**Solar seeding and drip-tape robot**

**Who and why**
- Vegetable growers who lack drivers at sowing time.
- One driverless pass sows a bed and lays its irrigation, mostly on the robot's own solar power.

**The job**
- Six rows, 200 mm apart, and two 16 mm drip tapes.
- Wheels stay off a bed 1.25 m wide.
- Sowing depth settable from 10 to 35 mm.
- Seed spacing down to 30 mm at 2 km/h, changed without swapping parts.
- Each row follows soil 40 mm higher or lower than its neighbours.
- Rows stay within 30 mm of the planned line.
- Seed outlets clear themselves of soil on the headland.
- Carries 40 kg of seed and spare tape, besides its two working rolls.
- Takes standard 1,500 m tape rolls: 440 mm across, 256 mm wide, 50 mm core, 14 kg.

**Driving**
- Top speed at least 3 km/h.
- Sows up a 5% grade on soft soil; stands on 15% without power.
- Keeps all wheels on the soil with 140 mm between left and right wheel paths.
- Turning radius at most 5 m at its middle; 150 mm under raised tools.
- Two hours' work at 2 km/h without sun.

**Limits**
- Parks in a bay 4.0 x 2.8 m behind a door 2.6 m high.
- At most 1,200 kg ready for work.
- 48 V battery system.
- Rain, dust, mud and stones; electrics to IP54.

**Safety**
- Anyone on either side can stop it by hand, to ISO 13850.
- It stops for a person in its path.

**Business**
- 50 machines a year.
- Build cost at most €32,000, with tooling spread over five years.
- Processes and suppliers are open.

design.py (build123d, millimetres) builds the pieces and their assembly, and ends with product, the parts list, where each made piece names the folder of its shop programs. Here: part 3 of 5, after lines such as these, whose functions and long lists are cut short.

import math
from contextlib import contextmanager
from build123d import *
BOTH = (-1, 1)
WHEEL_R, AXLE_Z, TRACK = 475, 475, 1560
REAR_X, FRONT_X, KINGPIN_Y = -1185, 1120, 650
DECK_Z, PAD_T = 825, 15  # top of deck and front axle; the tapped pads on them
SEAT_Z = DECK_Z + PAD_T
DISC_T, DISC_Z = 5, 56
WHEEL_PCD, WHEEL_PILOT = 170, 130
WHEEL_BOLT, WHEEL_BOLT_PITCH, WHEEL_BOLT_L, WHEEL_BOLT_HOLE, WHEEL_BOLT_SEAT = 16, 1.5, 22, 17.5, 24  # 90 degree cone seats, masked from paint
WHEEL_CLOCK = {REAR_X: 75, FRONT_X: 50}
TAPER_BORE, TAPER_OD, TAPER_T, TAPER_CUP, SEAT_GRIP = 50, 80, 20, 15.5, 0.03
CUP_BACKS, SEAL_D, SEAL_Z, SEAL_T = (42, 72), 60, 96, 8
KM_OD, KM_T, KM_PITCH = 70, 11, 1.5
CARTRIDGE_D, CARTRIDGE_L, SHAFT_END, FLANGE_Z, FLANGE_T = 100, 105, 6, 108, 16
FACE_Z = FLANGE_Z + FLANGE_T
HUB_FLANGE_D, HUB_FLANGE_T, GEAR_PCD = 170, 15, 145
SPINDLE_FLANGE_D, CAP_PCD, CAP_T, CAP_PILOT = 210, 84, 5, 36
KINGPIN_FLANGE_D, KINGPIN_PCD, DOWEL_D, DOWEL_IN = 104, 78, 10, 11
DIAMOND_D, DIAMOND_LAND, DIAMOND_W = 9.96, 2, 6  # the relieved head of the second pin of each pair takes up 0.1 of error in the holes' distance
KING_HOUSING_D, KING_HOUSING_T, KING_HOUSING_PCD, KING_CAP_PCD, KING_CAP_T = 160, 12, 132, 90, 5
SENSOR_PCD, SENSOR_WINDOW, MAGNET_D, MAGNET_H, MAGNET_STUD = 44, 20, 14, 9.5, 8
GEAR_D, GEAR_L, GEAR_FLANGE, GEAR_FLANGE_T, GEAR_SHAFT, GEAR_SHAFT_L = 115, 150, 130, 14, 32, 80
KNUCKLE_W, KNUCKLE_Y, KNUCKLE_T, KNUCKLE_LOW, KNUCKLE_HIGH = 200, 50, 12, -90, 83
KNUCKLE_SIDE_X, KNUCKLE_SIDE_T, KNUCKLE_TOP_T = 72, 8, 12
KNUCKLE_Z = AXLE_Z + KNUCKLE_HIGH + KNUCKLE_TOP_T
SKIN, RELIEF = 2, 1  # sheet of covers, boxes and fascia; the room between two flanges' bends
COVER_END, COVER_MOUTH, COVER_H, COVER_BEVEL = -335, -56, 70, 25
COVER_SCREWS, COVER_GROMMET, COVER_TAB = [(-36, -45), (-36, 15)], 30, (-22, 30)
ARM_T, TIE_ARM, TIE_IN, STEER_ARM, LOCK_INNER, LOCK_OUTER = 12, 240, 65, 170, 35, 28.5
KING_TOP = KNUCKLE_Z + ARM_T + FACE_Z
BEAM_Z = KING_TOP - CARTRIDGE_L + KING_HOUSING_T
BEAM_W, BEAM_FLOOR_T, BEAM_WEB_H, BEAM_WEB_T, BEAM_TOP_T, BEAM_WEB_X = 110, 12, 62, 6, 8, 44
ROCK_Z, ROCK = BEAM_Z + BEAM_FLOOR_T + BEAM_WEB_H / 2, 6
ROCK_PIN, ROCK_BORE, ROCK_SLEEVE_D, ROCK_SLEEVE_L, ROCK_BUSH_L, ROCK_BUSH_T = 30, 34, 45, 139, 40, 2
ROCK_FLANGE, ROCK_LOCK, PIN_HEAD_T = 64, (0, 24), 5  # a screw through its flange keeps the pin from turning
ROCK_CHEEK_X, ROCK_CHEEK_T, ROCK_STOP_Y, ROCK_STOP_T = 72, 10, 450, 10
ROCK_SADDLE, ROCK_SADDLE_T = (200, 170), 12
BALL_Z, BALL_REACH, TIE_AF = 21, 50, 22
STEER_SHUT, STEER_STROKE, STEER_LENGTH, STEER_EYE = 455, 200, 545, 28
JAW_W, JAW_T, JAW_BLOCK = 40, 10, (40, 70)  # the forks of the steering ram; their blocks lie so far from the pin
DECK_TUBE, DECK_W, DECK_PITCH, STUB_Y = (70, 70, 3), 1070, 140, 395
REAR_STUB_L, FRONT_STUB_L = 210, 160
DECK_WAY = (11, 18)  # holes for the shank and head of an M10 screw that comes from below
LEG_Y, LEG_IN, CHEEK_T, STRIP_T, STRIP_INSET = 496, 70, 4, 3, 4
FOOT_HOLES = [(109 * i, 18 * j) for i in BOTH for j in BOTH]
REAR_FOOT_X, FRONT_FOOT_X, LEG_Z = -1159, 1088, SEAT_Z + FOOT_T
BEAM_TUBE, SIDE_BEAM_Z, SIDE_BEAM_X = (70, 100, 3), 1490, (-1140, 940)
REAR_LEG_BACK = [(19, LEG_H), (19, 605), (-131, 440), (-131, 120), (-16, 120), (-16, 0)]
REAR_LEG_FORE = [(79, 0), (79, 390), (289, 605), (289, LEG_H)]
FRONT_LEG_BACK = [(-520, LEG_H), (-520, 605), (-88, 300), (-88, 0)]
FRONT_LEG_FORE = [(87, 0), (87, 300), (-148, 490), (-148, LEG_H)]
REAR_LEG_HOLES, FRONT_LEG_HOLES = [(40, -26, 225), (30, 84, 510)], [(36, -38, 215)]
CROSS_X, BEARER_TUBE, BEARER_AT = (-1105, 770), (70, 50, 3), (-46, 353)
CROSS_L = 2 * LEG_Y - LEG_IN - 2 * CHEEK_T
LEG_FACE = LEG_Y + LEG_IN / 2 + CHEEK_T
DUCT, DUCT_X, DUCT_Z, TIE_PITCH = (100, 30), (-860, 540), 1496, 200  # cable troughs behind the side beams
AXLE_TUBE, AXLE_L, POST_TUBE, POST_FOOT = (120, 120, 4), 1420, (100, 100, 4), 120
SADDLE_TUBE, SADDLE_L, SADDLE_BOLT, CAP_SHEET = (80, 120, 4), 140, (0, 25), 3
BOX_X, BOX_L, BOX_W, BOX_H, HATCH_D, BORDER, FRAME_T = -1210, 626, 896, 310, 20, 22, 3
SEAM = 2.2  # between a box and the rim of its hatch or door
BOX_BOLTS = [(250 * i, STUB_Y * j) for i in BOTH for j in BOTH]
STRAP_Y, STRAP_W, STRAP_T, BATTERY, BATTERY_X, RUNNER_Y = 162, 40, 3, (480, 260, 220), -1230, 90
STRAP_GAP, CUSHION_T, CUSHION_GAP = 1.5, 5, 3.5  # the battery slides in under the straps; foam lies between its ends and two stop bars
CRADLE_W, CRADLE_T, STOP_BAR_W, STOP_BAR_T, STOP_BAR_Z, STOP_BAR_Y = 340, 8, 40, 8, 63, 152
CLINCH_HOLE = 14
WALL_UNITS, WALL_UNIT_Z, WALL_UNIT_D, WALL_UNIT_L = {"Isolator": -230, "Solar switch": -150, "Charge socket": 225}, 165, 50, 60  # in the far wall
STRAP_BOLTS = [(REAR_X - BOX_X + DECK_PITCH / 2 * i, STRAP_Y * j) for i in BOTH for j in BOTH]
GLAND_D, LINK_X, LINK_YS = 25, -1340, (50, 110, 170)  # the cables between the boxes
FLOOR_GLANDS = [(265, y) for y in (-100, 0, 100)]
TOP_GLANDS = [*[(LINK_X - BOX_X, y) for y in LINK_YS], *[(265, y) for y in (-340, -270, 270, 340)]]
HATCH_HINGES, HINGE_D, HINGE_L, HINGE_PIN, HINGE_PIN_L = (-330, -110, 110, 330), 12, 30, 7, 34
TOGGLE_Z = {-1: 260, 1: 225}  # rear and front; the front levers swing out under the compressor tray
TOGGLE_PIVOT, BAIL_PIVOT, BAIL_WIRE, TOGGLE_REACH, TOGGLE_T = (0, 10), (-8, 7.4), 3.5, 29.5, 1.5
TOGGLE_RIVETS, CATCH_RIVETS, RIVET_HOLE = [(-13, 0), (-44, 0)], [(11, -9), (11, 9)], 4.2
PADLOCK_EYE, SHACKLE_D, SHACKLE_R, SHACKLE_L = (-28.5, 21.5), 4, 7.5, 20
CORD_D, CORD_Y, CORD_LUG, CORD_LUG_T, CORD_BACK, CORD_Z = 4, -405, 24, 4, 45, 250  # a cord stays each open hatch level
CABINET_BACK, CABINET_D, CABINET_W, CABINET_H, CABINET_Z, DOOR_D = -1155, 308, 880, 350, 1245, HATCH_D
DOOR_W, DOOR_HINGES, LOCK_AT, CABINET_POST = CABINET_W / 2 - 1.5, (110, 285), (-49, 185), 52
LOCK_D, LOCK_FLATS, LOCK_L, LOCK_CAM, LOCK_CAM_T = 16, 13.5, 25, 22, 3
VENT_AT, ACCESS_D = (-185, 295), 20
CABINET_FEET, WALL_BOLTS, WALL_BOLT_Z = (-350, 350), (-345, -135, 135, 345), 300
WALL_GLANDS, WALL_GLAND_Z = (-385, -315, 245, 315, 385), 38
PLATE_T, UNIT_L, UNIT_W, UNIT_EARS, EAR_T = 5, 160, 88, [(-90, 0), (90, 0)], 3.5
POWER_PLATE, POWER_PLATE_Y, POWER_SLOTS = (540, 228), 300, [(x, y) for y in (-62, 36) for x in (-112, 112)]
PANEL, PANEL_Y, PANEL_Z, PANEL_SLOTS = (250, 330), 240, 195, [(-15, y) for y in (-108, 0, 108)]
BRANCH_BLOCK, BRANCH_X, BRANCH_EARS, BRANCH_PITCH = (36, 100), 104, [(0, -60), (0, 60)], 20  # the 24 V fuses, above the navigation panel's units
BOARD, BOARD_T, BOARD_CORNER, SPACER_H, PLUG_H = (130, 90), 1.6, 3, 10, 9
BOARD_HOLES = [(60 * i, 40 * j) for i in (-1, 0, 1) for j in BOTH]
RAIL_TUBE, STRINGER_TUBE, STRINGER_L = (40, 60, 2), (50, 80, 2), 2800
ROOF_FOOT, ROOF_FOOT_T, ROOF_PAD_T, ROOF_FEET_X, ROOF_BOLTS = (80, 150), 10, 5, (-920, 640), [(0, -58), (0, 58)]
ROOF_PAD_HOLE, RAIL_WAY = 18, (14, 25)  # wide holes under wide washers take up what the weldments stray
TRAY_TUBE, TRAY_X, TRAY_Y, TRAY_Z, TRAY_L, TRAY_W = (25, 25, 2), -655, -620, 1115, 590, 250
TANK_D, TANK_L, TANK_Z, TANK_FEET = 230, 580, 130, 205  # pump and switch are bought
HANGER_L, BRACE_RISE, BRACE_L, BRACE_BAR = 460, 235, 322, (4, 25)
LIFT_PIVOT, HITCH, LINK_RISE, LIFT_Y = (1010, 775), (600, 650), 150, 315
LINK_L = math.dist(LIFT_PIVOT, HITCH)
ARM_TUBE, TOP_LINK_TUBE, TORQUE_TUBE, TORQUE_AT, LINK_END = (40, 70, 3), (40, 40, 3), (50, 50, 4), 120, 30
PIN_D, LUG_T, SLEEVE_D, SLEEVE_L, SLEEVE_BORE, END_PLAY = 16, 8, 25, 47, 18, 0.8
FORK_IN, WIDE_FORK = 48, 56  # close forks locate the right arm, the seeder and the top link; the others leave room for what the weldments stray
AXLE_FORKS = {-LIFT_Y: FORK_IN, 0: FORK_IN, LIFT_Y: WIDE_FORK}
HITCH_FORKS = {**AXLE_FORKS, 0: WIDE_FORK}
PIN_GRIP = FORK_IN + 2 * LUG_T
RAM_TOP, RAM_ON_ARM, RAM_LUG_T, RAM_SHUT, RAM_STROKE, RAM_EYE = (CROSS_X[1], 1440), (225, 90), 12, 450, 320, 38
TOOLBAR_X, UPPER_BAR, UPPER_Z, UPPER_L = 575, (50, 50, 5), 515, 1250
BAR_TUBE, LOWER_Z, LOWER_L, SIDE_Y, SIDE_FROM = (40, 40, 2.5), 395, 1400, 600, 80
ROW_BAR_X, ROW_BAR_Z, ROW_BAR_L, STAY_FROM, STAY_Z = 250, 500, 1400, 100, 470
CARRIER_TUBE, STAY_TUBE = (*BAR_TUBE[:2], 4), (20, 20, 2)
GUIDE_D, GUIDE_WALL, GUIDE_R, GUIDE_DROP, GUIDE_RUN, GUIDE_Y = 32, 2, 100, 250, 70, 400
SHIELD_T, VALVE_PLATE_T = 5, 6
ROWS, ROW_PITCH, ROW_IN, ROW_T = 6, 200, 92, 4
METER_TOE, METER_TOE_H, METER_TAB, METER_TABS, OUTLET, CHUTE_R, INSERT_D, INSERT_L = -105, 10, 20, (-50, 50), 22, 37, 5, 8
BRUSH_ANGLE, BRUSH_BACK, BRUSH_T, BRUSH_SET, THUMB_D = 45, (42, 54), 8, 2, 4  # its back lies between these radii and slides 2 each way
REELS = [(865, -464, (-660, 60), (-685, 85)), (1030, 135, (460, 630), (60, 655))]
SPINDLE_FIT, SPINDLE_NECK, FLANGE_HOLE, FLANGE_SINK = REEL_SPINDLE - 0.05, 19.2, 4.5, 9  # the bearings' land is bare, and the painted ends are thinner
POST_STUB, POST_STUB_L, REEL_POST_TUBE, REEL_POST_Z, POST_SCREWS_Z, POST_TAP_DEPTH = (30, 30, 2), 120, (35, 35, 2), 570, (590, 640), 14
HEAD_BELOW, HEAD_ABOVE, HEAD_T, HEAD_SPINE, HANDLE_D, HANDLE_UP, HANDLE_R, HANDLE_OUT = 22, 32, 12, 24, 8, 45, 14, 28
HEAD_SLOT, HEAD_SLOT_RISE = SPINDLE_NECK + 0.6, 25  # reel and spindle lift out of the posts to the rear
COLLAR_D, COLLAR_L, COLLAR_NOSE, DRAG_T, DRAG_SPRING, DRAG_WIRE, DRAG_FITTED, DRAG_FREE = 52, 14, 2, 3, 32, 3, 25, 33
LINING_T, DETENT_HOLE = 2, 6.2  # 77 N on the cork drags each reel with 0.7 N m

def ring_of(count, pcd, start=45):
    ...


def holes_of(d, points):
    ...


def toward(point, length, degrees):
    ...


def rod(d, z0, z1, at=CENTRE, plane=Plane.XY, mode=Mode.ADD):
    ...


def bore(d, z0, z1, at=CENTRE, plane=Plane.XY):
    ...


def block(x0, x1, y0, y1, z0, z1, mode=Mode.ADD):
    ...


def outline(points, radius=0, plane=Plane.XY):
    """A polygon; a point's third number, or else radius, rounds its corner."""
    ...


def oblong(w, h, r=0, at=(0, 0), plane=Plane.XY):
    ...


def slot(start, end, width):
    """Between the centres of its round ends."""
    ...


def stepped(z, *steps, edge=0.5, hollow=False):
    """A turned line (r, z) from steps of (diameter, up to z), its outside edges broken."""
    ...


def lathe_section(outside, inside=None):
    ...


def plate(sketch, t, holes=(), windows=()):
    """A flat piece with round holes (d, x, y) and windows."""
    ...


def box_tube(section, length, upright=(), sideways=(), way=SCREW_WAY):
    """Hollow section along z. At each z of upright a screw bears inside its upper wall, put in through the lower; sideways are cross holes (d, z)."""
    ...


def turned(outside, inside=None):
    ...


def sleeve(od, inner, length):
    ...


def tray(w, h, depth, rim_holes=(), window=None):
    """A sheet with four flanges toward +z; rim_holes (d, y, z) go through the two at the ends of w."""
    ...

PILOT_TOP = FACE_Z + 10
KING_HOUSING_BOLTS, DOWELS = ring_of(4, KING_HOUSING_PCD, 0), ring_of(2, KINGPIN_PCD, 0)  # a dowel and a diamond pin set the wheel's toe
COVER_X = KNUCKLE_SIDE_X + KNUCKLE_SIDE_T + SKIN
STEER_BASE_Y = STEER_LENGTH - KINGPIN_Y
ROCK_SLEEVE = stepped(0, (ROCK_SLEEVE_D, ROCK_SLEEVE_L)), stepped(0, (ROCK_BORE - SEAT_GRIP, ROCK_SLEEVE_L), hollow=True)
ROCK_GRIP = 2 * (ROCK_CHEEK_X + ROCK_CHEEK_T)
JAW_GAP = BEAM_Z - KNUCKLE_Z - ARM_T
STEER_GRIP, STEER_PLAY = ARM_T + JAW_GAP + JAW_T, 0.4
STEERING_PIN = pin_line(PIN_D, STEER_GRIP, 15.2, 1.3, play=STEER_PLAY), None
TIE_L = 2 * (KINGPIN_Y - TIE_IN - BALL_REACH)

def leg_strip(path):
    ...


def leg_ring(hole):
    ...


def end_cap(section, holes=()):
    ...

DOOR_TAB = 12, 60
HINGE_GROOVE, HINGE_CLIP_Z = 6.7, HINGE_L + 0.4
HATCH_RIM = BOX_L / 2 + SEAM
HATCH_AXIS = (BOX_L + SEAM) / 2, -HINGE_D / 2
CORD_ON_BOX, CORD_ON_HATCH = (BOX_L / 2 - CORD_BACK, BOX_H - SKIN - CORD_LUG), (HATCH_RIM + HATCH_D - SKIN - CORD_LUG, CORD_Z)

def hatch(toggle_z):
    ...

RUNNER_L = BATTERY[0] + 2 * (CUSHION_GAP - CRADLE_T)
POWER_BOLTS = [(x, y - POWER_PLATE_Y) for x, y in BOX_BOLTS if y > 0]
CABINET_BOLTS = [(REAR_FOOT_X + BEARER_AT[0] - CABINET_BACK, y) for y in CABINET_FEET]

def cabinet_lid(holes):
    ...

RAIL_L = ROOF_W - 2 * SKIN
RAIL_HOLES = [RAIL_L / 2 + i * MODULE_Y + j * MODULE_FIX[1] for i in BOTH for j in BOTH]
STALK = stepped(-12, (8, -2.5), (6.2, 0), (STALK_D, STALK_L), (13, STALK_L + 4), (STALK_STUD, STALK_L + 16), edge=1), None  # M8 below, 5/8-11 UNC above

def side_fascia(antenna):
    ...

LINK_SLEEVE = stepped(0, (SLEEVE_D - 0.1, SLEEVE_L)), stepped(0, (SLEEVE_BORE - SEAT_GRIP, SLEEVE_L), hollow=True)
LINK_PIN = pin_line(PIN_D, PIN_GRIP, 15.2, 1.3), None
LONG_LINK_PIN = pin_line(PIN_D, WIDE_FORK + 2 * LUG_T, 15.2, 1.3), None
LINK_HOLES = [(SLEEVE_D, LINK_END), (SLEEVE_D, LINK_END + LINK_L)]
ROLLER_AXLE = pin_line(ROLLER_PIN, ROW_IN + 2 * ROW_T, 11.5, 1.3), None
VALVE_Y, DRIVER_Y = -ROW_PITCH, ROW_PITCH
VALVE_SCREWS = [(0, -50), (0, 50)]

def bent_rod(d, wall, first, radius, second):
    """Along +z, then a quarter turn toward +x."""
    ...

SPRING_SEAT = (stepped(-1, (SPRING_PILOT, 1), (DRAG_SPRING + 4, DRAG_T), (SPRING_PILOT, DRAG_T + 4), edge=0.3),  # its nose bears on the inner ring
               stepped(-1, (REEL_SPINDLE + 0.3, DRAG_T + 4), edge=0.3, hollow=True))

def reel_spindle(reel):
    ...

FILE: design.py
def reel_post(axis_z):
    return box_tube(REEL_POST_TUBE, axis_z - HEAD_BELOW - REEL_POST_Z, sideways=[(9, z - REEL_POST_Z) for z in POST_SCREWS_Z])


def make_post_stub():
    with BuildPart() as part:
        extrude(oblong(*POST_STUB), POST_STUB_L)
        bore(8, -POST_STUB[0] / 2, POST_TAP_DEPTH - POST_STUB[0] / 2, [(0, z - ROW_BAR_Z - BAR_TUBE[1]) for z in POST_SCREWS_Z], Plane.YZ)
    return part.part


def make_post_head():
    """A saddle about the spindle, open to the rear."""
    half, seat = REEL_POST_TUBE[0] / 2, (0, (HEAD_SLOT - SPINDLE_NECK) / 2)
    with BuildPart() as part:
        extrude(outline([(-half, -HEAD_BELOW), (half, -HEAD_BELOW), (HEAD_SPINE, -8, 6), (HEAD_SPINE, HEAD_ABOVE, 8), (-half, HEAD_ABOVE, 4)]), HEAD_T)
        extrude(slot(seat, toward(seat, -4 * half, -HEAD_SLOT_RISE), HEAD_SLOT), HEAD_T, mode=Mode.SUBTRACT)
        bore(HANDLE_D, -HEAD_ABOVE, 0, [(0, HEAD_T / 2)], Plane.XZ)
    return part.part


# ---------------------------------------------------------------- standard parts

def hexagon(across, z=0):
    with BuildSketch(Plane.XY.offset(z)) as sketch:
        RegularPolygon(across / 2, 6, major_radius=False)
    return sketch.sketch


def cap_screw(d, length):
    head, key = {3: (5.5, 2.5), 4: (7, 3), 5: (8.5, 4), 6: (10, 5), 8: (13, 6), 10: (16, 8), 12: (18, 10)}[d]
    with BuildPart() as part:
        rod(head, 0, d)
        rod(d, -length, 0)
        extrude(hexagon(key, d), -0.55 * d, mode=Mode.SUBTRACT)
    return part.part


def washer_screw(d, length, washer, t):
    """With its captive washer, whose underside lies on z = 0."""
    with BuildPart() as part:
        rod(washer, 0, t)
        with Locations((0, 0, t)):
            add(cap_screw(d, length))
    return part.part


def make_flange_bolt():
    with BuildPart() as part:
        revolve(lathe_section([(4, -20), (4, 0), (9, 0), (9, 1.2), (6.5, 2.5)]), Axis.Z)
        extrude(hexagon(13), 8.1)
    return part.part


def make_clinch_nut():
    return turned([(CLINCH_HOLE / 2, -2.2), (CLINCH_HOLE / 2, 0), (8.7, 0), (8.7, 7.5)], [(5, -2.2), (5, 7.5)])


def make_insert():
    return turned([(INSERT_D / 2, -INSERT_L), (INSERT_D / 2, 0)], [(THUMB_D / 2, -INSERT_L), (THUMB_D / 2, 0)])


def dowel(length):
    return turned(stepped(0, (DOWEL_D, length), edge=1))


def diamond_pin(length):
    """Its round shank is pressed in; the two lands of its head bear along y, square to the line to the dowel."""
    land, r = DIAMOND_LAND / 2, DIAMOND_D / 2
    with BuildPart() as part:
        revolve(lathe_section(stepped(0, (DOWEL_D, DOWEL_IN), (DIAMOND_D, length), edge=1)), Axis.Z)
        for s in BOTH:
            relief = [(s * land, -r), (s * DIAMOND_W / 2, 0), (s * land, r), (s * DOWEL_D, r), (s * DOWEL_D, -r)]
            extrude(outline(relief, 0, Plane.XY.offset(DOWEL_IN)), length, dir=(0, 0, 1), mode=Mode.SUBTRACT)
    return part.part


def make_countersunk_screw():
    with BuildPart() as part:
        revolve(lathe_section([(2, -10), (2, -2.48), (4.48, 0)]), Axis.Z)
        extrude(hexagon(2.5), -1.5, mode=Mode.SUBTRACT)
    return part.part


def make_wheel_bolt():
    """Its cone lies in the disc's seat, whose rim is on z = 0."""
    r, seat = WHEEL_BOLT / 2, WHEEL_BOLT_SEAT / 2
    with BuildPart() as part:
        revolve(lathe_section([(r, -WHEEL_BOLT_L), (r, r - seat), (seat, 0), (seat, 1)]), Axis.Z)
        extrude(hexagon(WHEEL_BOLT_SEAT + 0.2, 1), 11)
    return part.part


def set_screw(d, length):
    with BuildPart() as part:
        rod(d, -length, 0)
        extrude(hexagon(d / 2), -0.4 * d, mode=Mode.SUBTRACT)
    return part.part


def nut(d, across, high):
    return plate(hexagon(across), high, [(d, 0, 0)])


def circlip(groove, t, lugs):
    with BuildPart() as part:
        rod(groove + 2 * lugs, 0, t)
        bore(groove, 0, t)
        block(-0.1 * groove, 0.1 * groove, -groove - lugs, 0, 0, t, Mode.SUBTRACT)
    return part.part


# ---------------------------------------------------------------- sawn lengths

def make_deck_beam():
    return box_tube(DECK_TUBE, DECK_W, [DECK_W / 2 + s * STRAP_Y for s in BOTH], way=DECK_WAY)


def deck_stub(i, length):
    return box_tube(DECK_TUBE, length, [i * (BOX_X - REAR_X) + BOX_BOLTS[-1][0] - (DECK_PITCH + DECK_TUBE[0]) / 2], way=DECK_WAY)


def make_rear_stub():
    return deck_stub(-1, REAR_STUB_L)


def make_front_stub():
    return deck_stub(1, FRONT_STUB_L)


def make_side_beam():
    return box_tube(BEAM_TUBE, SIDE_BEAM_X[1] - SIDE_BEAM_X[0])


def make_cross_beam():
    return box_tube(BEAM_TUBE, CROSS_L)


def make_bearer():
    return box_tube(BEARER_TUBE, 2 * LEG_FACE + 10)


def make_front_axle():
    return box_tube(AXLE_TUBE, AXLE_L)


def make_axle_post():
    return box_tube(POST_TUBE, DECK_Z - AXLE_TUBE[1] - KNUCKLE_Z - KNUCKLE_TOP_T)


def make_saddle():
    return box_tube(SADDLE_TUBE, SADDLE_L)


def make_tray_rail():
    return box_tube(TRAY_TUBE, TRAY_L, [TRAY_L / 2 + s * TANK_FEET for s in BOTH])


def make_tray_end():
    return box_tube(TRAY_TUBE, TRAY_W + TRAY_TUBE[0])


def make_tray_hanger():
    return box_tube(TRAY_TUBE, HANGER_L)


def make_battery_runner():
    return box_tube(TRAY_TUBE, RUNNER_L)


def make_roof_rail():
    return box_tube(RAIL_TUBE, RAIL_L, RAIL_HOLES, way=RAIL_WAY)


def make_roof_stringer():
    return box_tube(STRINGER_TUBE, STRINGER_L)


def make_lift_arm():
    return box_tube(ARM_TUBE, LINK_L + 2 * LINK_END, sideways=LINK_HOLES)


def make_top_link():
    return box_tube(TOP_LINK_TUBE, LINK_L + 2 * LINK_END, sideways=LINK_HOLES)


def make_torque_tube():
    return box_tube(TORQUE_TUBE, 2 * LIFT_Y - ARM_TUBE[0])


def make_upper_toolbar():
    return box_tube(UPPER_BAR, UPPER_L)


def make_lower_toolbar():
    return box_tube(BAR_TUBE, LOWER_L)


def make_row_bar():
    return box_tube(CARRIER_TUBE, ROW_BAR_L)


def make_side_bar():
    return box_tube(CARRIER_TUBE, TOOLBAR_X - SIDE_FROM)


def make_toolbar_post():
    return box_tube(BAR_TUBE, UPPER_Z - LOWER_Z - BAR_TUBE[1])


def make_row_bar_post():
    return box_tube(CARRIER_TUBE, ROW_BAR_Z - LOWER_Z - BAR_TUBE[1])


def make_side_stay():
    return box_tube(STAY_TUBE, TOOLBAR_X + BAR_TUBE[0] - STAY_FROM)


def make_short_post():
    return reel_post(REELS[0][0])


def make_tall_post():
    return reel_post(REELS[1][0])


def make_near_reel_spindle():
    return reel_spindle(REELS[0])


def make_far_reel_spindle():
    return reel_spindle(REELS[1])


# ---------------------------------------------------------------- further cut and bent pieces

def make_rear_back_strip():
    return leg_strip(REAR_LEG_BACK)


def make_rear_fore_strip():
    return leg_strip(REAR_LEG_FORE)


def make_front_back_strip():
    return leg_strip(FRONT_LEG_BACK)


def make_front_fore_strip():
    return leg_strip(FRONT_LEG_FORE)


def make_deck_cap():
    # closes a deck beam under the leg pad and keeps it square
    return end_cap(DECK_TUBE)


def make_beam_cap():
    return end_cap(BEAM_TUBE)


def make_axle_cap():
    return end_cap(AXLE_TUBE)


def make_saddle_cap():
    return end_cap(SADDLE_TUBE, [(CLINCH_HOLE, *SADDLE_BOLT)])


def make_rear_leg_ring():
    return leg_ring(REAR_LEG_HOLES[0])


def make_front_leg_ring():
    return leg_ring(FRONT_LEG_HOLES[0])


def make_rear_hatch():
    return hatch(TOGGLE_Z[-1])


def make_front_hatch():
    return hatch(TOGGLE_Z[1])


def make_drag_lining():
    return sleeve(COLLAR_D, 30, LINING_T)


def make_cabinet_top():
    """The floor's screws are driven through it."""
    return cabinet_lid(holes_of(ACCESS_D, CABINET_BOLTS))


def make_plain_door():
    return tray(DOOR_W, CABINET_H, DOOR_D)


def make_door_tab():
    return plate(oblong(*DOOR_TAB), SKIN)


def make_side_fascia():
    return side_fascia(False)


def make_antenna_fascia():
    return side_fascia(True)


def make_tape_guide():
    return bent_rod(GUIDE_D, GUIDE_WALL, GUIDE_DROP, GUIDE_R, GUIDE_RUN)


def make_post_handle():
    return bent_rod(HANDLE_D, 0, HANDLE_UP, HANDLE_R, HANDLE_OUT)


# ---------------------------------------------------------------- plain turned pieces

def make_rock_sleeve():
    return turned(*ROCK_SLEEVE)


def make_steering_pin():
    return turned(*STEERING_PIN)

def make_antenna_stalk():
    return turned(*STALK)


def make_link_sleeve():
    return turned(*LINK_SLEEVE)


def make_link_pin():
    return turned(*LINK_PIN)


def make_long_link_pin():
    return turned(*LONG_LINK_PIN)


def make_roller_axle():
    return turned(*ROLLER_AXLE)


def make_spring_seat():
    return turned(*SPRING_SEAT)


def make_drag_spring():
    return sleeve(DRAG_SPRING, DRAG_SPRING - 2 * DRAG_WIRE, DRAG_FITTED)


# ---------------------------------------------------------------- what goes where, in the order of assembly

X, Y, Z = Vector(1, 0, 0), Vector(0, 1, 0), Vector(0, 0, 1)
PLACES, BODIES, JOINS, ORDER = {}, {"frame": []}, [], []
BENCH = [{"at": Location(), "body": "frame", "steps": ORDER}]
HALF_TURN = Rot(180, 0, 0)


def on(x, y, z, up=Z, across=None):
    """A piece's origin, and where its z and x point."""
    return Location(Plane((x, y, z), x_dir=across or (Y if abs(Vector(up).X) > 0.9 else X), z_dir=up))


def along_y(x, y, z):
    return on(x, y, z, Y, -X)


def upright(x, y, z, t):
    """A plate drawn in x and z, its thickness centred on y."""
    return on(x, y + t / 2, z, -Y)


def turn(place, way):
    return (place * Pos(way)).position - place.position


def numbers(v):
    return [round(c, 4) for c in v]


def step(copies, come, travel):
    here = BENCH[-1]
    if not here["steps"]:
        here["steps"].append({"put": copies})
    elif isinstance(come, list):
        here["steps"].append({"put": copies, "path": [numbers(turn(here["at"], move)) for move in come]})
    else:
        here["steps"].append({"put": copies, "from": numbers(turn(here["at"], come)), "travel": travel})


def stand(piece, place, body=None):
    PLACES.setdefault(piece, []).append(BENCH[-1]["at"] * place)
    copy = f"{piece}-{len(PLACES[piece])}"
    BODIES.setdefault(body or BENCH[-1]["body"], []).append(copy)
    return copy


def join(copy, **joins):
    for how, others in joins.items():
        JOINS.extend([copy, other, how] for other in ([others] if isinstance(others, str) else others))


def fit(piece, place, come=None, travel=150, body=None, **joins):
    """One copy, brought in from come (its own +z if left out), and joined to others."""
    copy = stand(piece, place, body)
    join(copy, **joins)
    step([copy], turn(place, Z) if come is None else come, travel)
    return copy


def tie_in(piece, place, **joins):
    copy = stand(piece, place)
    join(copy, **joins)
    BENCH[-1]["steps"].append({"put": [copy], "in_place": "tied"})


def fit_unit(parts, come, travel=150):
    """The parts (piece, place, body) of one bought unit."""
    copies = [stand(*part) for part in parts]
    step(copies, come, travel)
    return copies


def fit_all(piece, face, points, travel=40, onward=()):
    """Screws and the like at points of a face, each along the face's z; onward is the rest of their way out."""
    way = turn(face, Z)
    return fit_unit([(piece, face * Pos(x, y, 0)) for x, y in points], [travel * way, *onward] if onward else way, travel)


@contextmanager
def within(at=Location(), body=None):
    BENCH.append({"at": BENCH[-1]["at"] * at, "body": body or BENCH[-1]["body"], "steps": BENCH[-1]["steps"]})
    yield
    BENCH.pop()


@contextmanager
def aside(name, come, travel=300, at=Location(), body=None):
    """A group that is built on the bench and then brought in as one."""
    steps = []
    with within(at, body):
        BENCH[-1]["steps"] = steps
        yield
    BENCH[-1]["steps"].append({"group": name, "steps": steps})
    step([f"@{name}"], come, travel)


def placed(piece, shape):
    return [place * shape for place in PLACES[piece]]


def side_name(s):
    return "right" if s < 0 else "left"


def build_cartridge(housing, shaft, fixed, turning):
    """Bearings, seal, shaft and nut, in the cartridge's own coordinates."""
    case = fit(housing, Pos(), body=fixed)
    cups = [Pos(0, 0, CUP_BACKS[1]), Pos(0, 0, CUP_BACKS[0]) * HALF_TURN]
    outer = fit_unit([("Taper cup", cups[0], fixed), ("Taper cone", cups[0], turning)], Z, 60)
    fit("Shaft seal", Pos(0, 0, SEAL_Z), Z, 30, fixed, press=case)
    axle = fit(shaft, Pos(), Z, 130, turning, press=outer[1])
    inner = fit_unit([("Taper cup", cups[1], fixed), ("Taper cone", cups[1], turning)], -Z, 80)
    join(case, press=[outer[0], inner[0]])
    fit("Bearing nut", Pos(0, 0, CUP_BACKS[0] - TAPER_T - KM_T), -Z, 50, turning)
    return axle


def build_deck():
    w, h, _ = DECK_TUBE
    z = DECK_Z - h / 2
    with aside("deck", Z):
        beams = {}
        for i in BOTH:
            x = REAR_X + i * DECK_PITCH / 2
            with aside(f"deck half {i + 2}", i * X):
                beams[i] = fit("Deck beam", along_y(x, -DECK_W / 2, z))
                for s in BOTH:
                    fit("Deck cap", on(x, s * DECK_W / 2, z, s * Y), weld=beams[i])
                    stub = fit("Rear stub" if i < 0 else "Front stub", on(x + i * w / 2, s * STUB_Y, z, i * X, i * Y), weld=beams[i])
                    fit("Deck pad", Pos(BOX_X + i * BOX_BOLTS[-1][0], s * STUB_Y, DECK_Z), weld=stub)
                    fit("Deck pad", on(x, s * STRAP_Y, DECK_Z, Z, Y), weld=beams[i])
                fit("Rock stop", on(x - i * w / 2, -i * ROCK_STOP_Y, ROCK_Z, -i * X, -i * Y), weld=beams[i])
        for s in BOTH:
            fit("Leg pad", Pos(REAR_FOOT_X, s * LEG_Y, DECK_Z), weld=list(beams.values()))
        saddle = fit("Rock saddle", Pos(REAR_X, 0, DECK_Z - h - ROCK_SADDLE_T), -Z, weld=list(beams.values()))
        for i in BOTH:
            fit("Rock cheek", on(REAR_X + i * ROCK_CHEEK_X, 0, ROCK_Z, i * X, i * Y), -Z, weld=saddle)


def build_fork(pin, block_z, jaw_z, holder, come):
    block_copy = fit("Fork block", Pos(pin[0] + sum(JAW_BLOCK) / 2, pin[1], block_z), come, weld=holder)
    fit("Fork jaw", Pos(*pin, jaw_z), come, weld=block_copy)


def build_rear_axle():
    with aside("rocking axle", -Z, 400, Pos(REAR_X, 0, 0), "rear axle"):
        floor = fit("Axle floor", Pos(0, 0, BEAM_Z))
        sockets = [fit("Kingpin socket", Pos(0, s * KINGPIN_Y, BEAM_Z + BEAM_FLOOR_T), weld=floor) for s in BOTH]
        webs = [fit("Axle web", on(s * (BEAM_WEB_X + BEAM_WEB_T / 2) - BEAM_WEB_T / 2, 0, ROCK_Z, X), Z, weld=[floor, *sockets]) for s in BOTH]
        tube = fit("Rock sleeve", on(-ROCK_SLEEVE_L / 2, 0, ROCK_Z, X), weld=webs)
        fit("Axle top", Pos(0, 0, BEAM_Z + BEAM_FLOOR_T + BEAM_WEB_H), weld=webs + sockets)
        build_fork((-STEER_ARM, STEER_BASE_Y), ARM_TOP, ARM_TOP - JAW_T, floor, -Z)
        for s in BOTH:
            fit("Rock bush", on(s * ROCK_SLEEVE_L / 2, 0, ROCK_Z, -s * X), s * X, 60, press=tube)
        for s in BOTH:
            knuckle = f"{side_name(s)} knuckle"
            with aside(f"{side_name(s)} kingpin", -Z, 150, Pos(0, s * KINGPIN_Y, KING_TOP) * HALF_TURN):
                pin = build_cartridge("Kingpin housing", "Kingpin", "rear axle", knuckle)
                for piece, (x, y) in zip(("Dowel 10x35", "Diamond pin 10x35"), DOWELS):
                    fit(piece, Pos(x, y, FACE_Z - DOWEL_IN), Z, 30, knuckle, press=pin)
                if s < 0:
                    fit("Magnet", Pos(0, 0, SHAFT_END) * HALF_TURN, -Z, 30, knuckle)
            fit_all("Screw M10x25", Pos(0, s * KINGPIN_Y, BEAM_Z - KING_HOUSING_T) * HALF_TURN, KING_HOUSING_BOLTS, 60)
            fit("Sensor cap" if s < 0 else "Kingpin cap", Pos(0, s * KINGPIN_Y, KING_TOP))
            fit_all("Screw M5x16", Pos(0, s * KINGPIN_Y, KING_TOP + KING_CAP_T), ring_of(2, KING_CAP_PCD, 0))
        fit("Angle sensor", Pos(0, -KINGPIN_Y, KING_TOP + KING_CAP_T))
        fit_all("Screw M4x10", Pos(0, -KINGPIN_Y, KING_TOP + KING_CAP_T + 5), ring_of(2, SENSOR_PCD, 0))
    pin = on(REAR_X - ROCK_GRIP / 2, 0, ROCK_Z, X)
    pivot = fit("Rock pin", pin, -X, 220)
    fit("Screw M8x12", pin * Pos(*ROCK_LOCK, -PIN_HEAD_T) * HALF_TURN, travel=30)
    fit("Grease nipple", pin * Pos(0, 0, -PIN_HEAD_T) * HALF_TURN, travel=30)
    fit("Circlip 30", pin * Pos(0, 0, ROCK_GRIP + END_PLAY + 0.05), travel=20, snap=pivot)


def corner_place(x, s):
    return Pos(x, s * KINGPIN_Y, AXLE_Z) * Rot(0, 0, 90 - 90 * s)


def corner_name(x, s):
    return f"{'rear' if x == REAR_X else 'front'} {side_name(s)}"


def build_corner(x, s, carrier, screw):
    name = corner_name(x, s)
    wheel, gear_face = f"{name} wheel", on(0, KNUCKLE_Y, 0, Y)
    with within(corner_place(x, s), carrier):
        with aside(f"{name} knuckle", -Z):
            face = fit("Knuckle plate", upright(0, KNUCKLE_Y + KNUCKLE_T / 2, 0, KNUCKLE_T))
            sides = [fit("Knuckle side", on(i * (KNUCKLE_SIDE_X + KNUCKLE_SIDE_T / 2) - KNUCKLE_SIDE_T / 2, 0, 0, X), -Y, weld=face) for i in BOTH]
            fit("Knuckle top", Pos(0, 0, KNUCKLE_HIGH), weld=[face, *sides])
        fit_all(screw, Pos(0, 0, KNUCKLE_HIGH) * HALF_TURN, ring_of(4, KINGPIN_PCD), 70)
        with aside(f"{name} hub", Y, 100, on(0, KNUCKLE_Y + KNUCKLE_T, 0, Y)):
            build_hub(carrier, wheel, -s * WHEEL_CLOCK[x])
        fit_unit([("Gearbox", gear_face), ("Gearbox shaft", gear_face * Rot(0, 0, -s * WHEEL_CLOCK[x]), wheel), ("Wheel motor", gear_face * Pos(0, 0, -GEAR_L))], -Y, 200)
        fit_all("Screw M10x40", on(0, KNUCKLE_Y - GEAR_FLANGE_T, 0, -Y), ring_of(4, GEAR_PCD), 380)
        with aside(f"{name} cover", -Y, 300):
            shell = fit("Motor cover", Pos())
            fit("Motor cover end", upright(0, COVER_END - SKIN / 2, 0, SKIN), weld=shell)
            fit("Cover grommet", on(0, COVER_END, 0, -Y), travel=30)
        for i in BOTH:
            fit_all("Screw M6x10", on(i * COVER_X, 0, 0, i * X, i * Y), [(i * y, z) for y, z in COVER_SCREWS], 30)


def build_hub(carrier, wheel, clock):
    axle = build_cartridge("Hub housing", "Spindle", carrier, wheel)
    PLACES["Spindle"][-1] *= Rot(0, 0, clock)
    with within(Rot(0, 0, clock), wheel):
        fit("Hub cap", Pos(0, 0, PILOT_TOP))
        fit_all("Screw M6x16", Pos(0, 0, PILOT_TOP + CAP_T), ring_of(4, CAP_PCD))
    return axle


def build_wheel(x, s):
    name = corner_name(x, s)
    with within(corner_place(x, s) * on(0, TRACK / 2 - KINGPIN_Y, 0, Y), f"{name} wheel"):
        clocked = Rot(0, 0, -s * WHEEL_CLOCK[x])
        with aside(f"{name} wheel", Z):
            rim = fit("Rim", clocked)
            fit("Wheel disc", clocked, weld=rim)
            fit("Tyre", HALF_TURN if s > 0 else Pos(), Z, 150, press=rim)  # its beads are levered over the flange and seated by air
        fit_all("Wheel bolt", clocked * Pos(0, 0, DISC_Z + DISC_T), ring_of(6, WHEEL_PCD, 0))


ARM_TOP = KNUCKLE_Z + ARM_T
STEER_Z = (ARM_TOP + BEAM_Z) / 2
TIE_AT = {s: (REAR_X + TIE_ARM, s * (KINGPIN_Y - TIE_IN), ARM_TOP + BALL_Z) for s in BOTH}
STEER_BASE, STEER_TIP = (REAR_X - STEER_ARM, STEER_BASE_Y, STEER_Z), (REAR_X - STEER_ARM, -KINGPIN_Y, STEER_Z)


def build_steering():
    for s, piece in zip(BOTH, ("Driven arm", "Idle arm")):
        knuckle, place = f"{side_name(s)} knuckle", Pos(REAR_X, s * KINGPIN_Y, KNUCKLE_Z)
        if s < 0:
            with aside("driven arm", -Z, 150, place, knuckle):
                build_fork((-STEER_ARM, 0), ARM_T, ARM_T + JAW_GAP, fit(piece, Pos()), Z)
        else:
            fit(piece, place, -Z, body=knuckle)
        build_corner(REAR_X, s, knuckle, "Screw M12x40")
    x, _, z = TIE_AT[1]
    with aside("tie rod", Z, 40, body="tie rod"):
        fit("Tie rod", along_y(x, -TIE_L / 2, z))
        for s, (jam_nut, housing, stud) in zip(BOTH, (("Jam nut", "Ball housing", "Ball stud"), ("Left-hand jam nut", "Left-hand ball housing", "Left-hand ball stud"))):
            fit(jam_nut, on(x, s * TIE_L / 2, z, s * Y))
            fit_unit([(housing, on(*TIE_AT[s], Z, -s * Y)), (stud, Pos(*TIE_AT[s][:2], ARM_TOP), f"{side_name(s)} knuckle")], s * Y)
    base = on(*STEER_BASE, -Y)
    fit_unit([("Steering actuator", base, "steering barrel"), ("Steering motor", base, "steering barrel"), ("Steering rod", base * Pos(0, 0, STEER_LENGTH), "steering rod")], -X, 200)
    for at, top, body in ((STEER_BASE, BEAM_Z + BEAM_FLOOR_T, "rear axle"), (STEER_TIP, BEAM_Z + JAW_T, "right knuckle")):
        pin = Pos(*at[:2], top) * HALF_TURN
        fit("Steering pin", pin, Z, 70, body)
        fit("Circlip 16", pin * Pos(0, 0, STEER_GRIP + STEER_PLAY + 0.1), travel=15, body=body)


BOX_FLOOR = SEAT_Z + SKIN
POWER_UNITS = {1: ("Wheel driver", "Wheel driver", "Solar charger", "Distribution block"), -1: ("Wheel driver", "Wheel driver", "Contactor", "Fuse block")}
UNIT_HEIGHTS = {"Wheel driver": 45, "Solar charger": 110, "Distribution block": 50, "Contactor": 30, "Fuse block": 55,
                "Converter": 50, "Branch fuses": 35, "Computer": 60, "RTK receiver": 40, "Safety relay": 70, "Actuator driver": 40}


def mount_units(names, slots):
    for name, (x, y) in zip(names, slots):
        fit(name, Pos(x, y, PLATE_T))
        fit_all("Screw M4x8", Pos(x, y, PLATE_T + EAR_T), UNIT_EARS, 130)


def hinge_half(at, axis, wall, own):
    """Its corner lies against the wall, on its own side of the seam."""
    return on(*at, axis, wall if axis.cross(wall).dot(own) > 0 else own)


def fit_glands(face, points, onward=()):
    """The face is the outside of a wall."""
    fit_all("Gland", face, points, 30)
    fit_all("Gland nut", face * Pos(0, 0, -SKIN) * HALF_TURN, [(x, -y) for x, y in points], 25, onward)


def end_name(i):
    return "rear" if i < 0 else "front"


def toggle_place(i, s):
    return on(i * (HATCH_RIM - TOGGLE_REACH), s * BOX_W / 2, TOGGLE_Z[i], s * Y, i * X)


def cord_lug(i, at, root):
    """Its root points that way."""
    return on(i * at[0], CORD_Y, at[1], Y, -root) * Pos(0, 0, -CORD_LUG_T / 2)


def build_battery_box():
    with within(Pos(BOX_X, 0, SEAT_Z)):
        hinges = {i: [(i * HATCH_AXIS[0], y, HATCH_AXIS[1]) for y in HATCH_HINGES] for i in BOTH}
        cradles = {i: on(BATTERY_X - BOX_X + i * RUNNER_L / 2, 0, SKIN, i * X, i * Y) for i in BOTH}
        with aside("battery box", Z):
            floor = fit("Box floor", Pos())
            runners = [fit("Battery runner", on(BATTERY_X - BOX_X - RUNNER_L / 2, s * RUNNER_Y, SKIN + TRAY_TUBE[1] / 2, X), Z, weld=floor) for s in BOTH]
            for cradle in cradles.values():
                fit("Battery cradle", cradle, weld=[floor, *runners])
            for x, _ in STRAP_BOLTS[::2]:
                with aside(f"strap at {x:.0f}", Z, at=Pos(x, 0, SKIN)):
                    strap = fit("Battery strap", Pos(), weld=floor)
                    for s in BOTH:
                        fit("Clinch nut", Pos(0, s * STRAP_Y, STRAP_T), travel=20, press=strap)
            shell = fit("Box shell", Pos(), Z, 350, weld=floor)
            lugs = {i: fit("Cord lug", cord_lug(i, CORD_ON_BOX, Z), i * X, weld=shell) for i in BOTH}
            pins = {}
            for i in BOTH:
                fit("Box frame", on(i * (BOX_L / 2 - FRAME_T), 0, BOX_H / 2, i * X, i * Y), weld=[floor, shell])
                pins[i] = [fit("Hinge pin", hinge_half(hinge, Y, Z, -i * X), -Z, weld=floor) for hinge in hinges[i]]
            fit_glands(HALF_TURN, [(x, -y) for x, y in FLOOR_GLANDS])
            fit_glands(Pos(0, 0, BOX_H), TOP_GLANDS)
            for unit, x in WALL_UNITS.items():
                face = along_y(x, BOX_W / 2, WALL_UNIT_Z)
                fit(unit, face)
                fit("Wall nut", face * Pos(0, 0, -SKIN) * HALF_TURN, travel=80)
        for s in BOTH:
            with aside(f"{side_name(s)} power plate", [30 * Z, -900 * X], at=Pos(0, s * POWER_PLATE_Y, SKIN) * Rot(0, 0, 90 - 90 * s)):
                board = fit("Power plate", Pos())
                for x, y in POWER_BOLTS:
                    fit("Clinch nut", Pos(x, y, PLATE_T), travel=20, press=board)
                mount_units(POWER_UNITS[s], POWER_SLOTS)
        fit_all("Screw M10x35", Pos(0, 0, -PAD_T - DECK_TUBE[2]) * HALF_TURN, BOX_BOLTS + STRAP_BOLTS, 120)
        fit("Battery", Pos(BATTERY_X - BOX_X, 0, SKIN + TRAY_TUBE[1]), -X, 900)
        for i, cradle in cradles.items():
            face = cradle * Pos(0, STOP_BAR_Z, CRADLE_T)
            with aside(f"{end_name(i)} stop bar", i * X, at=face):
                bar = fit("Stop bar", Pos())
                fit("Cushion", Pos(0, 0, -CUSHION_T), -Z, glue=bar)
            fit_all("Flange bolt", face * Pos(0, 0, STOP_BAR_T), [(s * STOP_BAR_Y, 0) for s in BOTH], 150)
        for i in BOTH:
            name, face = f"{end_name(i)} hatch", on(i * (HATCH_RIM + HATCH_D), 0, BOX_H / 2, -i * X, -i * Y)
            with aside(name, [(HINGE_PIN_L + 2) * Y, 300 * i * X], body=name):
                panel = fit(name.capitalize(), face)
                for hinge in hinges[i]:
                    fit("Hinge socket", hinge_half(hinge, Y, Z, i * X), -Z, weld=panel)
                lug_copy = fit("Cord lug", cord_lug(i, CORD_ON_HATCH, i * X), -i * X, weld=panel)
                for s in BOTH:
                    catch = toggle_place(i, s) * Pos(TOGGLE_REACH, 0, 0)
                    fit("Catch plate", catch)
                    fit_all("Blind rivet", catch * Pos(0, 0, TOGGLE_T), CATCH_RIVETS)
                fit("Hatch gasket", face * Pos(0, 0, SKIN), glue=panel)
            fit("Circlip 7", on(*hinges[i][1], Y) * Pos(0, 0, HINGE_CLIP_Z + 0.05), travel=15, snap=pins[i][1])
            tie_in("Stay cord", Pos(0, CORD_Y, 0) * Rot(0, 0, 90 - 90 * i), tie=[lugs[i], lug_copy])
            for s in BOTH:
                toggle, label = toggle_place(i, s), f"{end_name(i)} {side_name(s)}"
                fit_unit([("Toggle base", toggle), ("Toggle lever", toggle), ("Toggle bail", toggle, f"{label} bail")], [6 * i * X, 30 * s * Y])
                fit_all("Blind rivet", toggle * Pos(0, 0, TOGGLE_T), TOGGLE_RIVETS)
        eye = (toggle_place(-1, -1) * Pos(PADLOCK_EYE[0], 0, PADLOCK_EYE[1])).position
        for piece, come in (("Shackle", Z), ("Padlock", -Z)):
            fit(piece, on(*(eye - TOGGLE_T * Z), Z, -Y), come, 30, "padlock")


def build_portal():
    w, h, _ = BEAM_TUBE
    beam_z, bearer_x, bearer_z = SIDE_BEAM_Z + h / 2, REAR_FOOT_X + BEARER_AT[0], LEG_Z + BEARER_AT[1]
    legs = ((REAR_FOOT_X, "Rear inner cheek", "Rear outer cheek", "Rear back strip", "Rear fore strip"), (FRONT_FOOT_X, "Front cheek", "Front cheek", "Front back strip", "Front fore strip"))
    beams, cheeks = {}, {}

    def side_frame(s):
        with aside(f"{side_name(s)} side frame", s * Y, 400):
            beams[s] = fit("Side beam", on(SIDE_BEAM_X[0], s * LEG_Y, beam_z, X))
            for i, x in zip(BOTH, SIDE_BEAM_X):
                fit("Beam cap", on(x, s * LEG_Y, beam_z, i * X), weld=beams[s])
            for k, (x, inner, outer, *strips) in enumerate(legs):
                cheeks[s, k, -1] = fit(inner, upright(x, s * (LEG_Y - (LEG_IN + CHEEK_T) / 2), LEG_Z, CHEEK_T), -s * Y, weld=beams[s])
                edges = [fit(strip, upright(x, s * LEG_Y, LEG_Z, LEG_IN), s * Y, weld=cheeks[s, k, -1]) for strip in strips]
                cheeks[s, k, 1] = fit(outer, upright(x, s * (LEG_Y + (LEG_IN + CHEEK_T) / 2), LEG_Z, CHEEK_T), s * Y, weld=[beams[s], *edges])
                fit("Leg foot", Pos(x, s * LEG_Y, SEAT_Z), -Z, weld=[cheeks[s, k, -1], cheeks[s, k, 1]])
                ring, (_, dx, dz) = (("Rear leg ring", REAR_LEG_HOLES[0]), ("Front leg ring", FRONT_LEG_HOLES[0]))[k]
                fit(ring, on(x + dx, s * LEG_FACE, LEG_Z + dz, s * Y), weld=cheeks[s, k, 1])
            fit("Cable trough", Pos(DUCT_X[0], s * (LEG_Y - (w + DUCT[0]) / 2), DUCT_Z), -s * Y, weld=beams[s])
            for x in ROOF_FEET_X:
                fit("Roof pad", Pos(x, s * LEG_Y, SIDE_BEAM_Z + h), weld=beams[s])

    with aside("portal", Z, 900):
        side_frame(-1)
        crosses = [fit("Cross beam", along_y(x, -CROSS_L / 2, beam_z), weld=cheeks[-1, k, -1]) for k, x in enumerate(CROSS_X)]
        side_frame(1)
        for k, cross in enumerate(crosses):
            join(cross, weld=cheeks[1, k, -1])
        bearer = fit("Bearer", along_y(bearer_x, -LEG_FACE - 5, bearer_z), travel=1200, weld=[cheeks[s, 0, 1] for s in BOTH])
        for y in CABINET_FEET:
            fit("Tapped pad", on(bearer_x, y, CABINET_Z - PAD_T, Z, Y), weld=bearer)
        for y in WALL_BOLTS:
            fit("Tapped pad", on(CROSS_X[0] - w / 2, y, CABINET_Z + WALL_BOLT_Z, -X), weld=crosses[0])
        for s in BOTH:
            for i in BOTH:
                fit("Ram hanger", upright(RAM_TOP[0], s * LIFT_Y + i * (PIN_GRIP - RAM_LUG_T) / 2, RAM_TOP[1], RAM_LUG_T), -Z, weld=crosses[1])
        a = TRAY_TUBE[0]
        with aside("compressor tray", -Y):
            ends = [fit("Tray end", along_y(TRAY_X - (TRAY_L + a) / 2, TRAY_Y - (TRAY_W + a) / 2, TRAY_Z - a / 2))]
            rails = [fit("Tray rail", on(TRAY_X - TRAY_L / 2, TRAY_Y + s * TRAY_W / 2, TRAY_Z - a / 2, X), weld=ends) for s in BOTH]
            ends.append(fit("Tray end", along_y(TRAY_X + (TRAY_L + a) / 2, TRAY_Y - (TRAY_W + a) / 2, TRAY_Z - a / 2), X, weld=rails))
            for i, end, face, holder in zip(BOTH, ends, (LEG_FACE, LEG_FACE - CHEEK_T), (cheeks[-1, 0, 1], beams[-1])):
                x = TRAY_X + i * (TRAY_L + a) / 2
                hanger = fit("Tray hanger", Pos(x, -face - a / 2, TRAY_Z), weld=[end, holder])
                foot = Vector(x + i * (a + BRACE_BAR[0]) / 2, TRAY_Y - TRAY_W / 2 - 2, TRAY_Z - a / 2 - 4)
                way = (Vector(foot.X, -face - a / 2, TRAY_Z + BRACE_RISE) - foot).normalized()
                fit("Tray brace", on(*foot, way), i * X, weld=[end, hanger])
    for s in BOTH:
        fit_all("Screw M12x25", Pos(REAR_FOOT_X, s * LEG_Y, LEG_Z), FOOT_HOLES)


RADAR_AT = on(FRONT_X + AXLE_TUBE[0] / 2, 0, DECK_Z - AXLE_TUBE[1] / 2, X, Z)


def fit_on_plate(unit, place):
    fit(unit, place * Pos(0, 0, VALVE_PLATE_T))
    fit_all("Screw M4x30", place * Pos(0, 0, VALVE_PLATE_T + 25), VALVE_SCREWS, 50)


def build_front_axle():
    w, h, _ = AXLE_TUBE
    z = DECK_Z - h / 2
    with aside("front axle", -Z):
        beam = fit("Front axle", along_y(FRONT_X, -AXLE_L / 2, z))
        for s in BOTH:
            fit("Axle cap", on(FRONT_X, s * AXLE_L / 2, z, s * Y), weld=beam)
            post = fit("Axle post", Pos(FRONT_X, s * KINGPIN_Y, KNUCKLE_Z + KNUCKLE_TOP_T), -Z, weld=beam)
            foot = fit("Post foot", Pos(FRONT_X, s * KINGPIN_Y, KNUCKLE_Z), -Z, weld=post)
            for piece, (x, y) in zip(("Dowel 10x20", "Diamond pin 10x20"), DOWELS):
                fit(piece, Pos(FRONT_X + x, s * KINGPIN_Y + y, KNUCKLE_Z + DOWEL_IN) * HALF_TURN, travel=30, press=foot)
            for i in BOTH:
                fit("Arm lug", upright(LIFT_PIVOT[0], s * LIFT_Y + i * (AXLE_FORKS[s * LIFT_Y] + LUG_T) / 2, LIFT_PIVOT[1], LUG_T), -X, weld=beam)
            x = FRONT_X - (w + SADDLE_TUBE[0]) / 2
            saddle = fit("Saddle", on(x, s * LEG_FACE, z, -s * Y), -X, weld=beam)
            face = on(x, s * LEG_FACE, z, s * Y, -s * X)
            with aside(f"{side_name(s)} saddle cap", s * Y, at=face):
                cap = fit("Saddle cap", Pos(), weld=saddle)
                fit("Clinch nut", Pos(*SADDLE_BOLT) * HALF_TURN, travel=20, press=cap)
            fit("Washer screw M10x20", face * Pos(*SADDLE_BOLT, CAP_SHEET), travel=30)
            fit("Leg pad", Pos(FRONT_FOOT_X, s * LEG_Y, DECK_Z), weld=[beam, saddle])
            fit("Top link lug", upright(LIFT_PIVOT[0], s * (AXLE_FORKS[0] + LUG_T) / 2, LIFT_PIVOT[1] + LINK_RISE, LUG_T), Z, weld=beam)
        fit("Radar plate", RADAR_AT, weld=beam)
        fit_on_plate("Radar", RADAR_AT)
    for s in BOTH:
        fit_all("Screw M12x25", Pos(FRONT_FOOT_X, s * LEG_Y, LEG_Z), FOOT_HOLES)
        build_corner(FRONT_X, s, "frame", "Screw M12x25")


def panel_place(s):
    """On the inside of the cabinet's back: the panel's x points up."""
    return on(-SKIN, s * PANEL_Y, PANEL_Z, -X, Z)


def build_cabinet():
    mouth = -CABINET_D - SEAM
    with within(Pos(CABINET_BACK, 0, CABINET_Z)):
        hinges = {s: [(mouth + SEAM / 2, s * (CABINET_W + HINGE_D) / 2, z) for z in DOOR_HINGES] for s in BOTH}
        with aside("cabinet", -X, 500):
            shell = fit("Cabinet shell", Pos())
            lids = [fit("Cabinet floor", Pos(), -Z, weld=shell), fit("Cabinet top", Pos(0, 0, CABINET_H - SKIN), weld=shell)]
            fit("Cabinet frame", on(-CABINET_D, 0, CABINET_H / 2, X), -X, weld=[shell, *lids])
            pins = {s: [fit("Hinge pin", hinge_half(hinge, Z, -s * Y, X), s * Y, weld=shell) for hinge in hinges[s]] for s in BOTH}
            fit_glands(HALF_TURN, [(LINK_X - CABINET_BACK, -y) for y in LINK_YS], [100 * Z + 60 * Y, -400 * X])
            fit_glands(on(0, 0, WALL_GLAND_Z, X), [(y, 0) for y in WALL_GLANDS], [100 * Z, -400 * X])
            vent = on(VENT_AT[0], -CABINET_W / 2, VENT_AT[1], -Y)
            fit("Vent", vent, travel=30)
            fit("Gland nut", vent * Pos(0, 0, -SKIN) * HALF_TURN, [60 * Y, -400 * X])
        fit_all("Screw M10x16", Pos(0, 0, SKIN), CABINET_BOLTS, CABINET_H + 30)
        fit_all("Blind grommet", Pos(0, 0, CABINET_H - SKIN), CABINET_BOLTS, 20)
        with aside("navigation panel", -X, 500, panel_place(1)):
            fit("Navigation panel", Pos())
            mount_units(("Converter", "Computer", "RTK receiver"), PANEL_SLOTS)
            fit("Branch fuses", Pos(BRANCH_X, 0, PLATE_T))
            fit_all("Screw M4x8", Pos(BRANCH_X, 0, PLATE_T + EAR_T), BRANCH_EARS, 130)
        with aside("control panel", -X, 500, panel_place(-1)):
            fit("Control panel", Pos())
            mount_units(("Safety relay", "Actuator driver"), PANEL_SLOTS)
            x, y = PANEL_SLOTS[2]
            fit_all("Board spacer", Pos(x, y, PLATE_T), BOARD_HOLES)
            fit("Controller board", Pos(x, y, PLATE_T + SPACER_H))
            fit_all("Screw M3x6", Pos(x, y, PLATE_T + SPACER_H + BOARD_T), BOARD_HOLES)
        fit_all("Screw M10x20", on(-SKIN - PLATE_T, 0, WALL_BOLT_Z, -X), [(y, 0) for y in WALL_BOLTS])
        lock = on(mouth - DOOR_D, *LOCK_AT, -X)
        for s, piece in ((1, "Plain door"), (-1, "Lock door")):
            name, face = f"{side_name(s)} door", on(mouth - DOOR_D, s * (CABINET_W - DOOR_W) / 2, CABINET_H / 2, X)
            with aside(name, [(HINGE_PIN_L + 2) * Z, -300 * X], body=name):
                door = fit(piece, face)
                for hinge in hinges[s]:
                    fit("Hinge socket", hinge_half(hinge, Z, -s * Y, -X), s * Y, weld=door)
                if s > 0:
                    fit("Door tab", on(mouth, CABINET_W / 2 - DOOR_W + SKIN - DOOR_TAB[0] / 2, CABINET_H / 2, X), weld=door)
                else:
                    fit_unit([("Lock barrel", lock), ("Lock plug", lock, "lock")], -X)
                    fit("Lock nut", lock * Pos(0, 0, -SKIN) * HALF_TURN)
                    fit("Lock cam", lock * Pos(0, 0, -LOCK_L - 0.2), X, body="lock")
                fit("Door gasket", face * Pos(0, 0, SKIN), glue=door)
            fit("Circlip 7", Pos(*hinges[s][0]) * Pos(0, 0, HINGE_CLIP_Z + 0.05), travel=15, snap=pins[s][0])


def link_place(z, y=0):
    """A link's coordinates: origin on its pivot on the frame, x toward the seeder and y up."""
    return on(LIFT_PIVOT[0], y, z, Y, Vector(HITCH[0] - LIFT_PIVOT[0], 0, HITCH[1] - LIFT_PIVOT[1]))


def ram_foot(down=0):
    """Where the rams' lower pin stands with the seeder so much lower."""
    slope = math.asin((LIFT_PIVOT[1] - HITCH[1] + down) / LINK_L)
    u, v = RAM_ON_ARM
    return LIFT_PIVOT[0] - u * math.cos(slope) - v * math.sin(slope), LIFT_PIVOT[1] - u * math.sin(slope) + v * math.cos(slope)


def ram_length(down=0):
    return math.dist(RAM_TOP, ram_foot(down))


def fit_pin(x, y, z, body, fork=FORK_IN):
    s, grip = 1 if y > 0 else -1, fork + 2 * LUG_T
    pin = on(x, y + s * grip / 2, z, -s * Y) if abs(y) < 1 else on(x, y - s * grip / 2, z, s * Y)
    fit("Link pin" if fork == FORK_IN else "Long link pin", pin, -turn(pin, Z), 90, body)
    fit("Circlip 16", pin * Pos(0, 0, grip + END_PLAY + 0.1), travel=15, body=body)


def build_link(tube):
    link = fit(tube, on(-LINK_END, 0, 0, X, -Z))
    sleeves = [fit("Link sleeve", Pos(u, 0, -SLEEVE_L / 2), weld=link) for u in (0, LINK_L)]
    return link, sleeves


def bush_sleeves(sleeves):
    for u, tube in zip((0, LINK_L), sleeves):
        fit("Link bush", Pos(u, 0, -20), travel=60, press=tube)


def build_lift_links():
    with aside("lift arms", -X, 300, body="lift arms"):
        with within(link_place(LIFT_PIVOT[1])):
            torque = fit("Torque tube", Pos(TORQUE_AT, 0, ARM_TUBE[0] / 2 - LIFT_Y))
        sleeves = {}
        for s in BOTH:
            with aside(f"{side_name(s)} lift arm", s * Y, at=link_place(LIFT_PIVOT[1], s * LIFT_Y)):
                arm, sleeves[s] = build_link("Lift arm")
                for i in BOTH:
                    fit("Ram lug", Pos(*RAM_ON_ARM, i * (PIN_GRIP - RAM_LUG_T) / 2 - RAM_LUG_T / 2), i * Z, weld=arm)
            join(arm, weld=torque)
        for s in BOTH:
            with within(link_place(LIFT_PIVOT[1], s * LIFT_Y)):
                bush_sleeves(sleeves[s])
    with aside("top link", -X, 300, link_place(LIFT_PIVOT[1] + LINK_RISE), "top link"):
        bush_sleeves(build_link("Top link")[1])
    for y, rise in ((-LIFT_Y, 0), (LIFT_Y, 0), (0, LINK_RISE)):
        fit_pin(LIFT_PIVOT[0], y, LIFT_PIVOT[1] + rise, "frame", AXLE_FORKS[y])


def build_seeder_frame():
    a, b = BAR_TUBE[0], UPPER_BAR[0]
    low, bar_top = LOWER_Z + a / 2, ROW_BAR_Z + a
    lower = fit("Lower toolbar", along_y(TOOLBAR_X + a / 2, -LOWER_L / 2, low))
    posts = {s: fit("Toolbar post", Pos(TOOLBAR_X + a / 2, s * SIDE_Y, LOWER_Z + a), weld=lower) for s in BOTH}
    upper = fit("Upper toolbar", along_y(TOOLBAR_X + b / 2, -UPPER_L / 2, UPPER_Z + b / 2), Z, weld=list(posts.values()))
    stools = []
    for s in BOTH:
        bar = fit("Side bar", on(SIDE_FROM, s * SIDE_Y, low, X), -X, weld=lower)
        fit("Corner plate", upright(TOOLBAR_X, s * (SIDE_Y + 8), LOWER_Z + a, LUG_T), s * Y, weld=[bar, upper])
        fit("Side shield", upright(TOOLBAR_X, s * SIDE_Y, LOWER_Z, SHIELD_T), -Z, weld=bar)
        stools.append(fit("Row bar post", Pos(ROW_BAR_X, s * SIDE_Y, LOWER_Z + a), weld=bar))
        fit("Side stay", on(STAY_FROM, s * (SIDE_Y - (a + STAY_TUBE[0]) / 2), STAY_Z, X), -s * Y, weld=[stools[-1], posts[s]])
        fit("Mast", upright(HITCH[0], s * (HITCH_FORKS[0] + LUG_T) / 2, HITCH[1] + LINK_RISE, LUG_T), -X, weld=[upper, lower])
        for i in BOTH:
            fit("Hitch lug", upright(HITCH[0], s * LIFT_Y + i * (HITCH_FORKS[s * LIFT_Y] + LUG_T) / 2, HITCH[1], LUG_T), Z, weld=upper)
        fit("Tape guide", on(TOOLBAR_X - GUIDE_D / 2, s * GUIDE_Y, UPPER_Z + b, -Z, -X), -X, weld=[upper, lower])
    row_bar = fit("Row bar", along_y(ROW_BAR_X, -ROW_BAR_L / 2, ROW_BAR_Z + a / 2), Z, weld=stools)
    for y in (VALVE_Y, DRIVER_Y):
        fit("Valve plate", Pos(ROW_BAR_X, y, bar_top), weld=row_bar)
    for reel in REELS:
        for y in reel[2]:
            fit("Post stub", Pos(ROW_BAR_X - (REEL_POST_TUBE[0] - POST_STUB[0]) / 2 + REEL_POST_TUBE[2], y, bar_top), weld=row_bar)

def fit_row_pin(x, z, body=None):
    axle = on(x, -ROW_IN / 2 - ROW_T, z, Y)
    fit("Roller axle", axle, -Y, body=body)
    fit("Circlip 12", axle * Pos(0, 0, ROW_IN + 2 * ROW_T + END_PLAY + 0.1), travel=15, body=body)


def row_cheek(s):
    return upright(0, s * (ROW_IN + ROW_T) / 2, 0, ROW_T)
